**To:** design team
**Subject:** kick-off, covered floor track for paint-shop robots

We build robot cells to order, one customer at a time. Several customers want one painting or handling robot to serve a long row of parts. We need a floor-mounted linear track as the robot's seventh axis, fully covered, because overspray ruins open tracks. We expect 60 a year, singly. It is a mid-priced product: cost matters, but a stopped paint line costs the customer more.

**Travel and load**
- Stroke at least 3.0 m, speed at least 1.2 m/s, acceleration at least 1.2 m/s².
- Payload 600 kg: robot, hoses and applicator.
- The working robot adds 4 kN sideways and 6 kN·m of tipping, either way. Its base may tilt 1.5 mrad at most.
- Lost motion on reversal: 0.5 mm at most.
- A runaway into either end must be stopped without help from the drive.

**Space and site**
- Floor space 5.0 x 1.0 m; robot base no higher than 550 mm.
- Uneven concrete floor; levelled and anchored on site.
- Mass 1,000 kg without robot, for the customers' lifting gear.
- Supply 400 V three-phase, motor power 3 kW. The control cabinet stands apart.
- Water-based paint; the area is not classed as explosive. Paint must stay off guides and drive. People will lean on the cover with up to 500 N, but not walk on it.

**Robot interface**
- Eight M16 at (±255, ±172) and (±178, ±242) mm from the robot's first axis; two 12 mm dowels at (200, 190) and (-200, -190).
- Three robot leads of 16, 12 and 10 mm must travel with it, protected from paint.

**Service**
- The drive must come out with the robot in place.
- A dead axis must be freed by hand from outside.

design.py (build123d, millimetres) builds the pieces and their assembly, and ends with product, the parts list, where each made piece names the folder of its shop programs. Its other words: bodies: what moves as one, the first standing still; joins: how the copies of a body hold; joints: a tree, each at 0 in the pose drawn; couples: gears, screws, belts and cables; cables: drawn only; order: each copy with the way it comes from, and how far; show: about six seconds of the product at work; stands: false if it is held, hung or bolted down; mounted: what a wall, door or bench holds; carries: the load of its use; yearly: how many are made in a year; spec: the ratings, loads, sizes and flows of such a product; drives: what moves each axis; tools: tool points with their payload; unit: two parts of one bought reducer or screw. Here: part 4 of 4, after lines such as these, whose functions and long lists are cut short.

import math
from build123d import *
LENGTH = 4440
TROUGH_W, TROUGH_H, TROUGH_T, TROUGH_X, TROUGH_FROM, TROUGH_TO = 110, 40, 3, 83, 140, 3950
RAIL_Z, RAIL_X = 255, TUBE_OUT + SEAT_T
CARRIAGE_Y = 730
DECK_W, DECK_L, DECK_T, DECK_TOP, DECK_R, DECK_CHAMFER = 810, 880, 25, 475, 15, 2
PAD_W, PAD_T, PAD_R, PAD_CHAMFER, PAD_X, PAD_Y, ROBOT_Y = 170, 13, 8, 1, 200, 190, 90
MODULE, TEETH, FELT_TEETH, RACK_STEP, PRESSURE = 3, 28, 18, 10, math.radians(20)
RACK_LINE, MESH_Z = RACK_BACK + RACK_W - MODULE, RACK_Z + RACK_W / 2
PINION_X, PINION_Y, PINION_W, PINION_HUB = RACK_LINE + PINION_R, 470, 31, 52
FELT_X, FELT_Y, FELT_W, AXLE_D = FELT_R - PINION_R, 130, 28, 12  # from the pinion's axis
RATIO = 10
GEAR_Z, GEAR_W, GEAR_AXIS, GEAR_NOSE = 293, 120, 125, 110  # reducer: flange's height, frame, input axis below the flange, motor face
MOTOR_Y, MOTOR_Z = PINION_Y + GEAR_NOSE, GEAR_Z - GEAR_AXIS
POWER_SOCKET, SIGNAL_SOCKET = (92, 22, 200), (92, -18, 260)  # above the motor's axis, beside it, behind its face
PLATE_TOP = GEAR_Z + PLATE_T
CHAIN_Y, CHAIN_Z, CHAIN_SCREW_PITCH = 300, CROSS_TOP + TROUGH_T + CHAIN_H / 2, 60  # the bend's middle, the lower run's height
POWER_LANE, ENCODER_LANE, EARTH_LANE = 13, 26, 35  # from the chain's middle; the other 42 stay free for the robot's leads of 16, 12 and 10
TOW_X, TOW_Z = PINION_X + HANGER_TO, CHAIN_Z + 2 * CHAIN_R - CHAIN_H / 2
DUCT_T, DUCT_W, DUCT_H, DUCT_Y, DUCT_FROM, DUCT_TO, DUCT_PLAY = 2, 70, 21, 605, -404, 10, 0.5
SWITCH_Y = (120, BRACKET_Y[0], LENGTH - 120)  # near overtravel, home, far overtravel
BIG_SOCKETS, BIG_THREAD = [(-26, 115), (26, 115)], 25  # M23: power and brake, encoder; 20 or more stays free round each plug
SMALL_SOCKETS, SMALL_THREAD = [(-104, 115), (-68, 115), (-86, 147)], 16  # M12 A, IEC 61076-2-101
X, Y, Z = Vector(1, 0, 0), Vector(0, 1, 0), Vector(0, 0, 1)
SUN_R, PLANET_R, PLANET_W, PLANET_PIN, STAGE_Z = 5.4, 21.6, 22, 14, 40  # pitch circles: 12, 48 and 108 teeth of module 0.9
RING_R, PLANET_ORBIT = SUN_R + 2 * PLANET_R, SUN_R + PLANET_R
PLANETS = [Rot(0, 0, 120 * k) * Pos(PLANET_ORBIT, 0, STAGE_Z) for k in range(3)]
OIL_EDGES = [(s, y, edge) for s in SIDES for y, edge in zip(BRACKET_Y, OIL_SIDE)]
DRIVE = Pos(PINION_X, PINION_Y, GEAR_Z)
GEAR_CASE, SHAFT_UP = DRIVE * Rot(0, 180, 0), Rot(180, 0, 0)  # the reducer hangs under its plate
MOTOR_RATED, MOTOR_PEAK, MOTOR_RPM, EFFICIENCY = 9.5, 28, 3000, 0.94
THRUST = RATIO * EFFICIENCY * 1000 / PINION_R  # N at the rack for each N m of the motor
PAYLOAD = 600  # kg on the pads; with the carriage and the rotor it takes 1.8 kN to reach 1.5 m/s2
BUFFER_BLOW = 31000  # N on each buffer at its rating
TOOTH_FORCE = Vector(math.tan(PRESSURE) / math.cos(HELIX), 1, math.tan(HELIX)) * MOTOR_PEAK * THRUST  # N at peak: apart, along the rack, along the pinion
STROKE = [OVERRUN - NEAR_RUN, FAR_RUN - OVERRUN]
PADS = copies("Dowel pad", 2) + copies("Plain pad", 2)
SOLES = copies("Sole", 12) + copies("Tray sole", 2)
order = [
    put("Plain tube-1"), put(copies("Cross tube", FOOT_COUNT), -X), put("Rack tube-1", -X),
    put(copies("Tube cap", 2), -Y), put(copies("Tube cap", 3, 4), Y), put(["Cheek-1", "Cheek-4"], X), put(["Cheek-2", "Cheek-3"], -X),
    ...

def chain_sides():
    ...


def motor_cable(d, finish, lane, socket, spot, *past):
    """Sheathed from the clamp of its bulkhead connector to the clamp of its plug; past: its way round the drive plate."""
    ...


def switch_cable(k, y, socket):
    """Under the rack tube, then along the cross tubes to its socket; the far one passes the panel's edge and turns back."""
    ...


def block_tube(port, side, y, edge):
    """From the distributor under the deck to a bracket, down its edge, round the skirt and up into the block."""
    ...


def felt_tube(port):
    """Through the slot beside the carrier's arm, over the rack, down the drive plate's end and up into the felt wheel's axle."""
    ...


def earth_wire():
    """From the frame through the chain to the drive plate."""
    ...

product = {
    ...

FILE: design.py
    "joints": [  # the travel's range is the controller's; the overtravel switches trip 10 beyond it, and the buffers stand at 30
        {"name": "travel", "type": "slide", "on": "base", "moves": "carriage", "at": [RAIL_X, CARRIAGE_Y, RAIL_Z], "axis": [0, 1, 0], "range": STROKE},
        {"name": "chain bend", "type": "slide", "on": "base", "moves": "chain bend", "at": [TROUGH_X, CHAIN_Y, CHAIN_Z], "axis": [0, 1, 0], "range": [end / 2 for end in STROKE]},
        {"name": "pinion", "type": "hinge", "on": "carriage", "moves": "pinion", "at": [PINION_X, PINION_Y, GEAR_Z], "axis": [0, 0, 1]},
        {"name": "sun", "type": "hinge", "on": "carriage", "moves": "sun", "at": [PINION_X, PINION_Y, GEAR_Z - STAGE_Z - PLANET_W], "axis": [0, 0, 1]},
        *[{"name": f"planet {k}", "type": "hinge", "on": "pinion", "moves": f"planet {k}", "at": list((DRIVE * SHAFT_UP * place).position), "axis": [0, 0, 1]} for k, place in enumerate(PLANETS, 1)],
        {"name": "rotor", "type": "hinge", "on": "carriage", "moves": "rotor", "at": [PINION_X, MOTOR_Y, MOTOR_Z], "axis": [0, 1, 0]},
        {"name": "felt wheel", "type": "hinge", "on": "carriage", "moves": "felt wheel", "at": [PINION_X + FELT_X, PINION_Y + FELT_Y, MESH_Z], "axis": [0, 0, 1]}],
    "couples": [
        {"follows": "pinion", "drive": "travel", "ratio": 360 / (TEETH * RACK_STEP), "between": ["Pinion-1", "Rack-1"], "unit": True},
        {"follows": "sun", "drive": "pinion", "ratio": RATIO, "between": ["Reducer sun-1", "Reducer output-1"], "unit": True},
        *[{"follows": f"planet {k}", "drive": "pinion", "ratio": -RING_R / PLANET_R, "between": [f"Reducer planet-{k}", "Reducer output-1"], "unit": True} for k in (1, 2, 3)],
        {"follows": "rotor", "drive": "sun", "ratio": -1, "between": ["Reducer input-1", "Reducer sun-1"], "unit": True},
        {"follows": "felt wheel", "drive": "travel", "ratio": 360 / (FELT_TEETH * RACK_STEP), "between": ["Felt wheel-1", "Rack-1"], "unit": True},
        {"follows": "chain bend", "drive": "travel", "ratio": 0.5, "cable": True}],  # the upper run draws the bend along at half the carriage's speed
    "drives": [{"joint": "travel", "by": ["Servo motor-1", "Servo rotor-1"], "rated": round(MOTOR_RATED * THRUST), "peak": round(MOTOR_PEAK * THRUST),
                "speed": MOTOR_RPM / 60 / RATIO * TEETH * RACK_STEP, "brake": True}],
    "tools": [{"on": "Deck-1", "at": [0, CARRIAGE_Y + ROBOT_Y, DECK_TOP + PAD_T], "payload_kg": PAYLOAD}],
    # The cabinet (isolator, 16 A breaker, filter, servo drive, braking resistor, fused 24 V supply, PLC, safety relay) stands apart; its cables come in through the window and plug in on the last cross tube.
    # 400 V three-phase from the servo drive, 6 A rated, 18 A peak: power socket, orange cable 4 x 2.5 + 2 x 1, power plug, motor.
    # 24 V 1 A from the drive's brake output, fused 2 A: the pair in the same cable, to the spring-applied brake.
    # 5 V 0.2 A from the drive's encoder input: encoder socket, green cable 4 x 2 x 0.25, encoder plug, encoder.
    # 24 V 0.1 A from the PLC, fused 1 A: three M12 sockets, black cables 3 x 0.34, to the two overtravel switches (safety relay) and the home switch (PLC input).
    # Earth: the power socket's PE pin goes to the motor by its cable. The site's 10 mm2 lead has a screw of its own on the window plate; a 6 mm2 wire runs from there through the chain to the drive plate.
    # Covers are bonded by their screws, on bare seats; the two bonding screws on the deck take the earth leads of robot and applicator.
    # The robot's own leads come with it: window, trough, the chain's free lanes, cable duct, hose ledge, deck. From the chain's moving end they run in a closed sleeve, packed with the track.
    # The track runs inside a fenced cell. Its stop buttons, its gate and the overtravel switches brake the motor at peak torque, then cut the torque and drop the brake.
    # The lubricator runs on its own battery and has no lead.
    # A dead axis is freed from outside: 24 V on the brake's pins releases it; or the eight carrier screws are backed off by 8 and tapped home, which slides the arm on its dowels and takes the pinion out of mesh.
    # With the cover beside the deck off, the drive plate is unbolted and let down between two cross tubes, and the carriage is pushed off it with the robot in place.
    "cables": [motor_cable(13, "#e07a1c rubber", POWER_LANE, BIG_SOCKETS[0], POWER_SOCKET, ((TOW_X + 20, DUCT_Y + 10, GEAR_Z + 10), -X + 0.3 * Y - 0.8 * Z)),
               motor_cable(9, "#2e8b3d rubber", ENCODER_LANE, BIG_SOCKETS[1], SIGNAL_SOCKET, ((TOW_X + 30, DUCT_Y + 45, PLATE_TOP), -X + 0.6 * Y - 0.2 * Z), ((PINION_X + 10, MOTOR_Y + 110, GEAR_Z), -X + 0.5 * Y - 0.5 * Z)),
               *[switch_cable(k, y, socket) for k, (y, socket) in enumerate(zip(SWITCH_Y, SMALL_SOCKETS))], earth_wire(),
               *[block_tube(port, *edge) for port, edge in zip((6, 5, 4, 2, 1, 0), OIL_EDGES)], felt_tube(3), *chain_sides()],
    "order": order,
    "show": [{"move": {"travel": 1500}, "seconds": 2}, {"move": {"travel": STROKE[1]}, "seconds": 2.1}, {"move": {"travel": 0}, "seconds": 3.2}],
    "carries": [{"on": PADS, "newtons": 10 * PAYLOAD}],
    "mounted": SOLES,  # levelled, anchored and grouted on site; rubber strips then close the gap to the floor
    "stands": False,
    "spec": {"grams": 1000000, "size": [None, LENGTH, None], "volts": 400, "watts": 3000,
             "loads": [{"on": "Reducer-1", "newtons": round(TOOTH_FORCE.length), "way": list(TOOTH_FORCE.normalized()), "at": [RACK_LINE, PINION_Y, MESH_Z]},
                       {"on": "Buffer stud-1", "newtons": BUFFER_BLOW, "way": [0, -1, 0]}]},
}
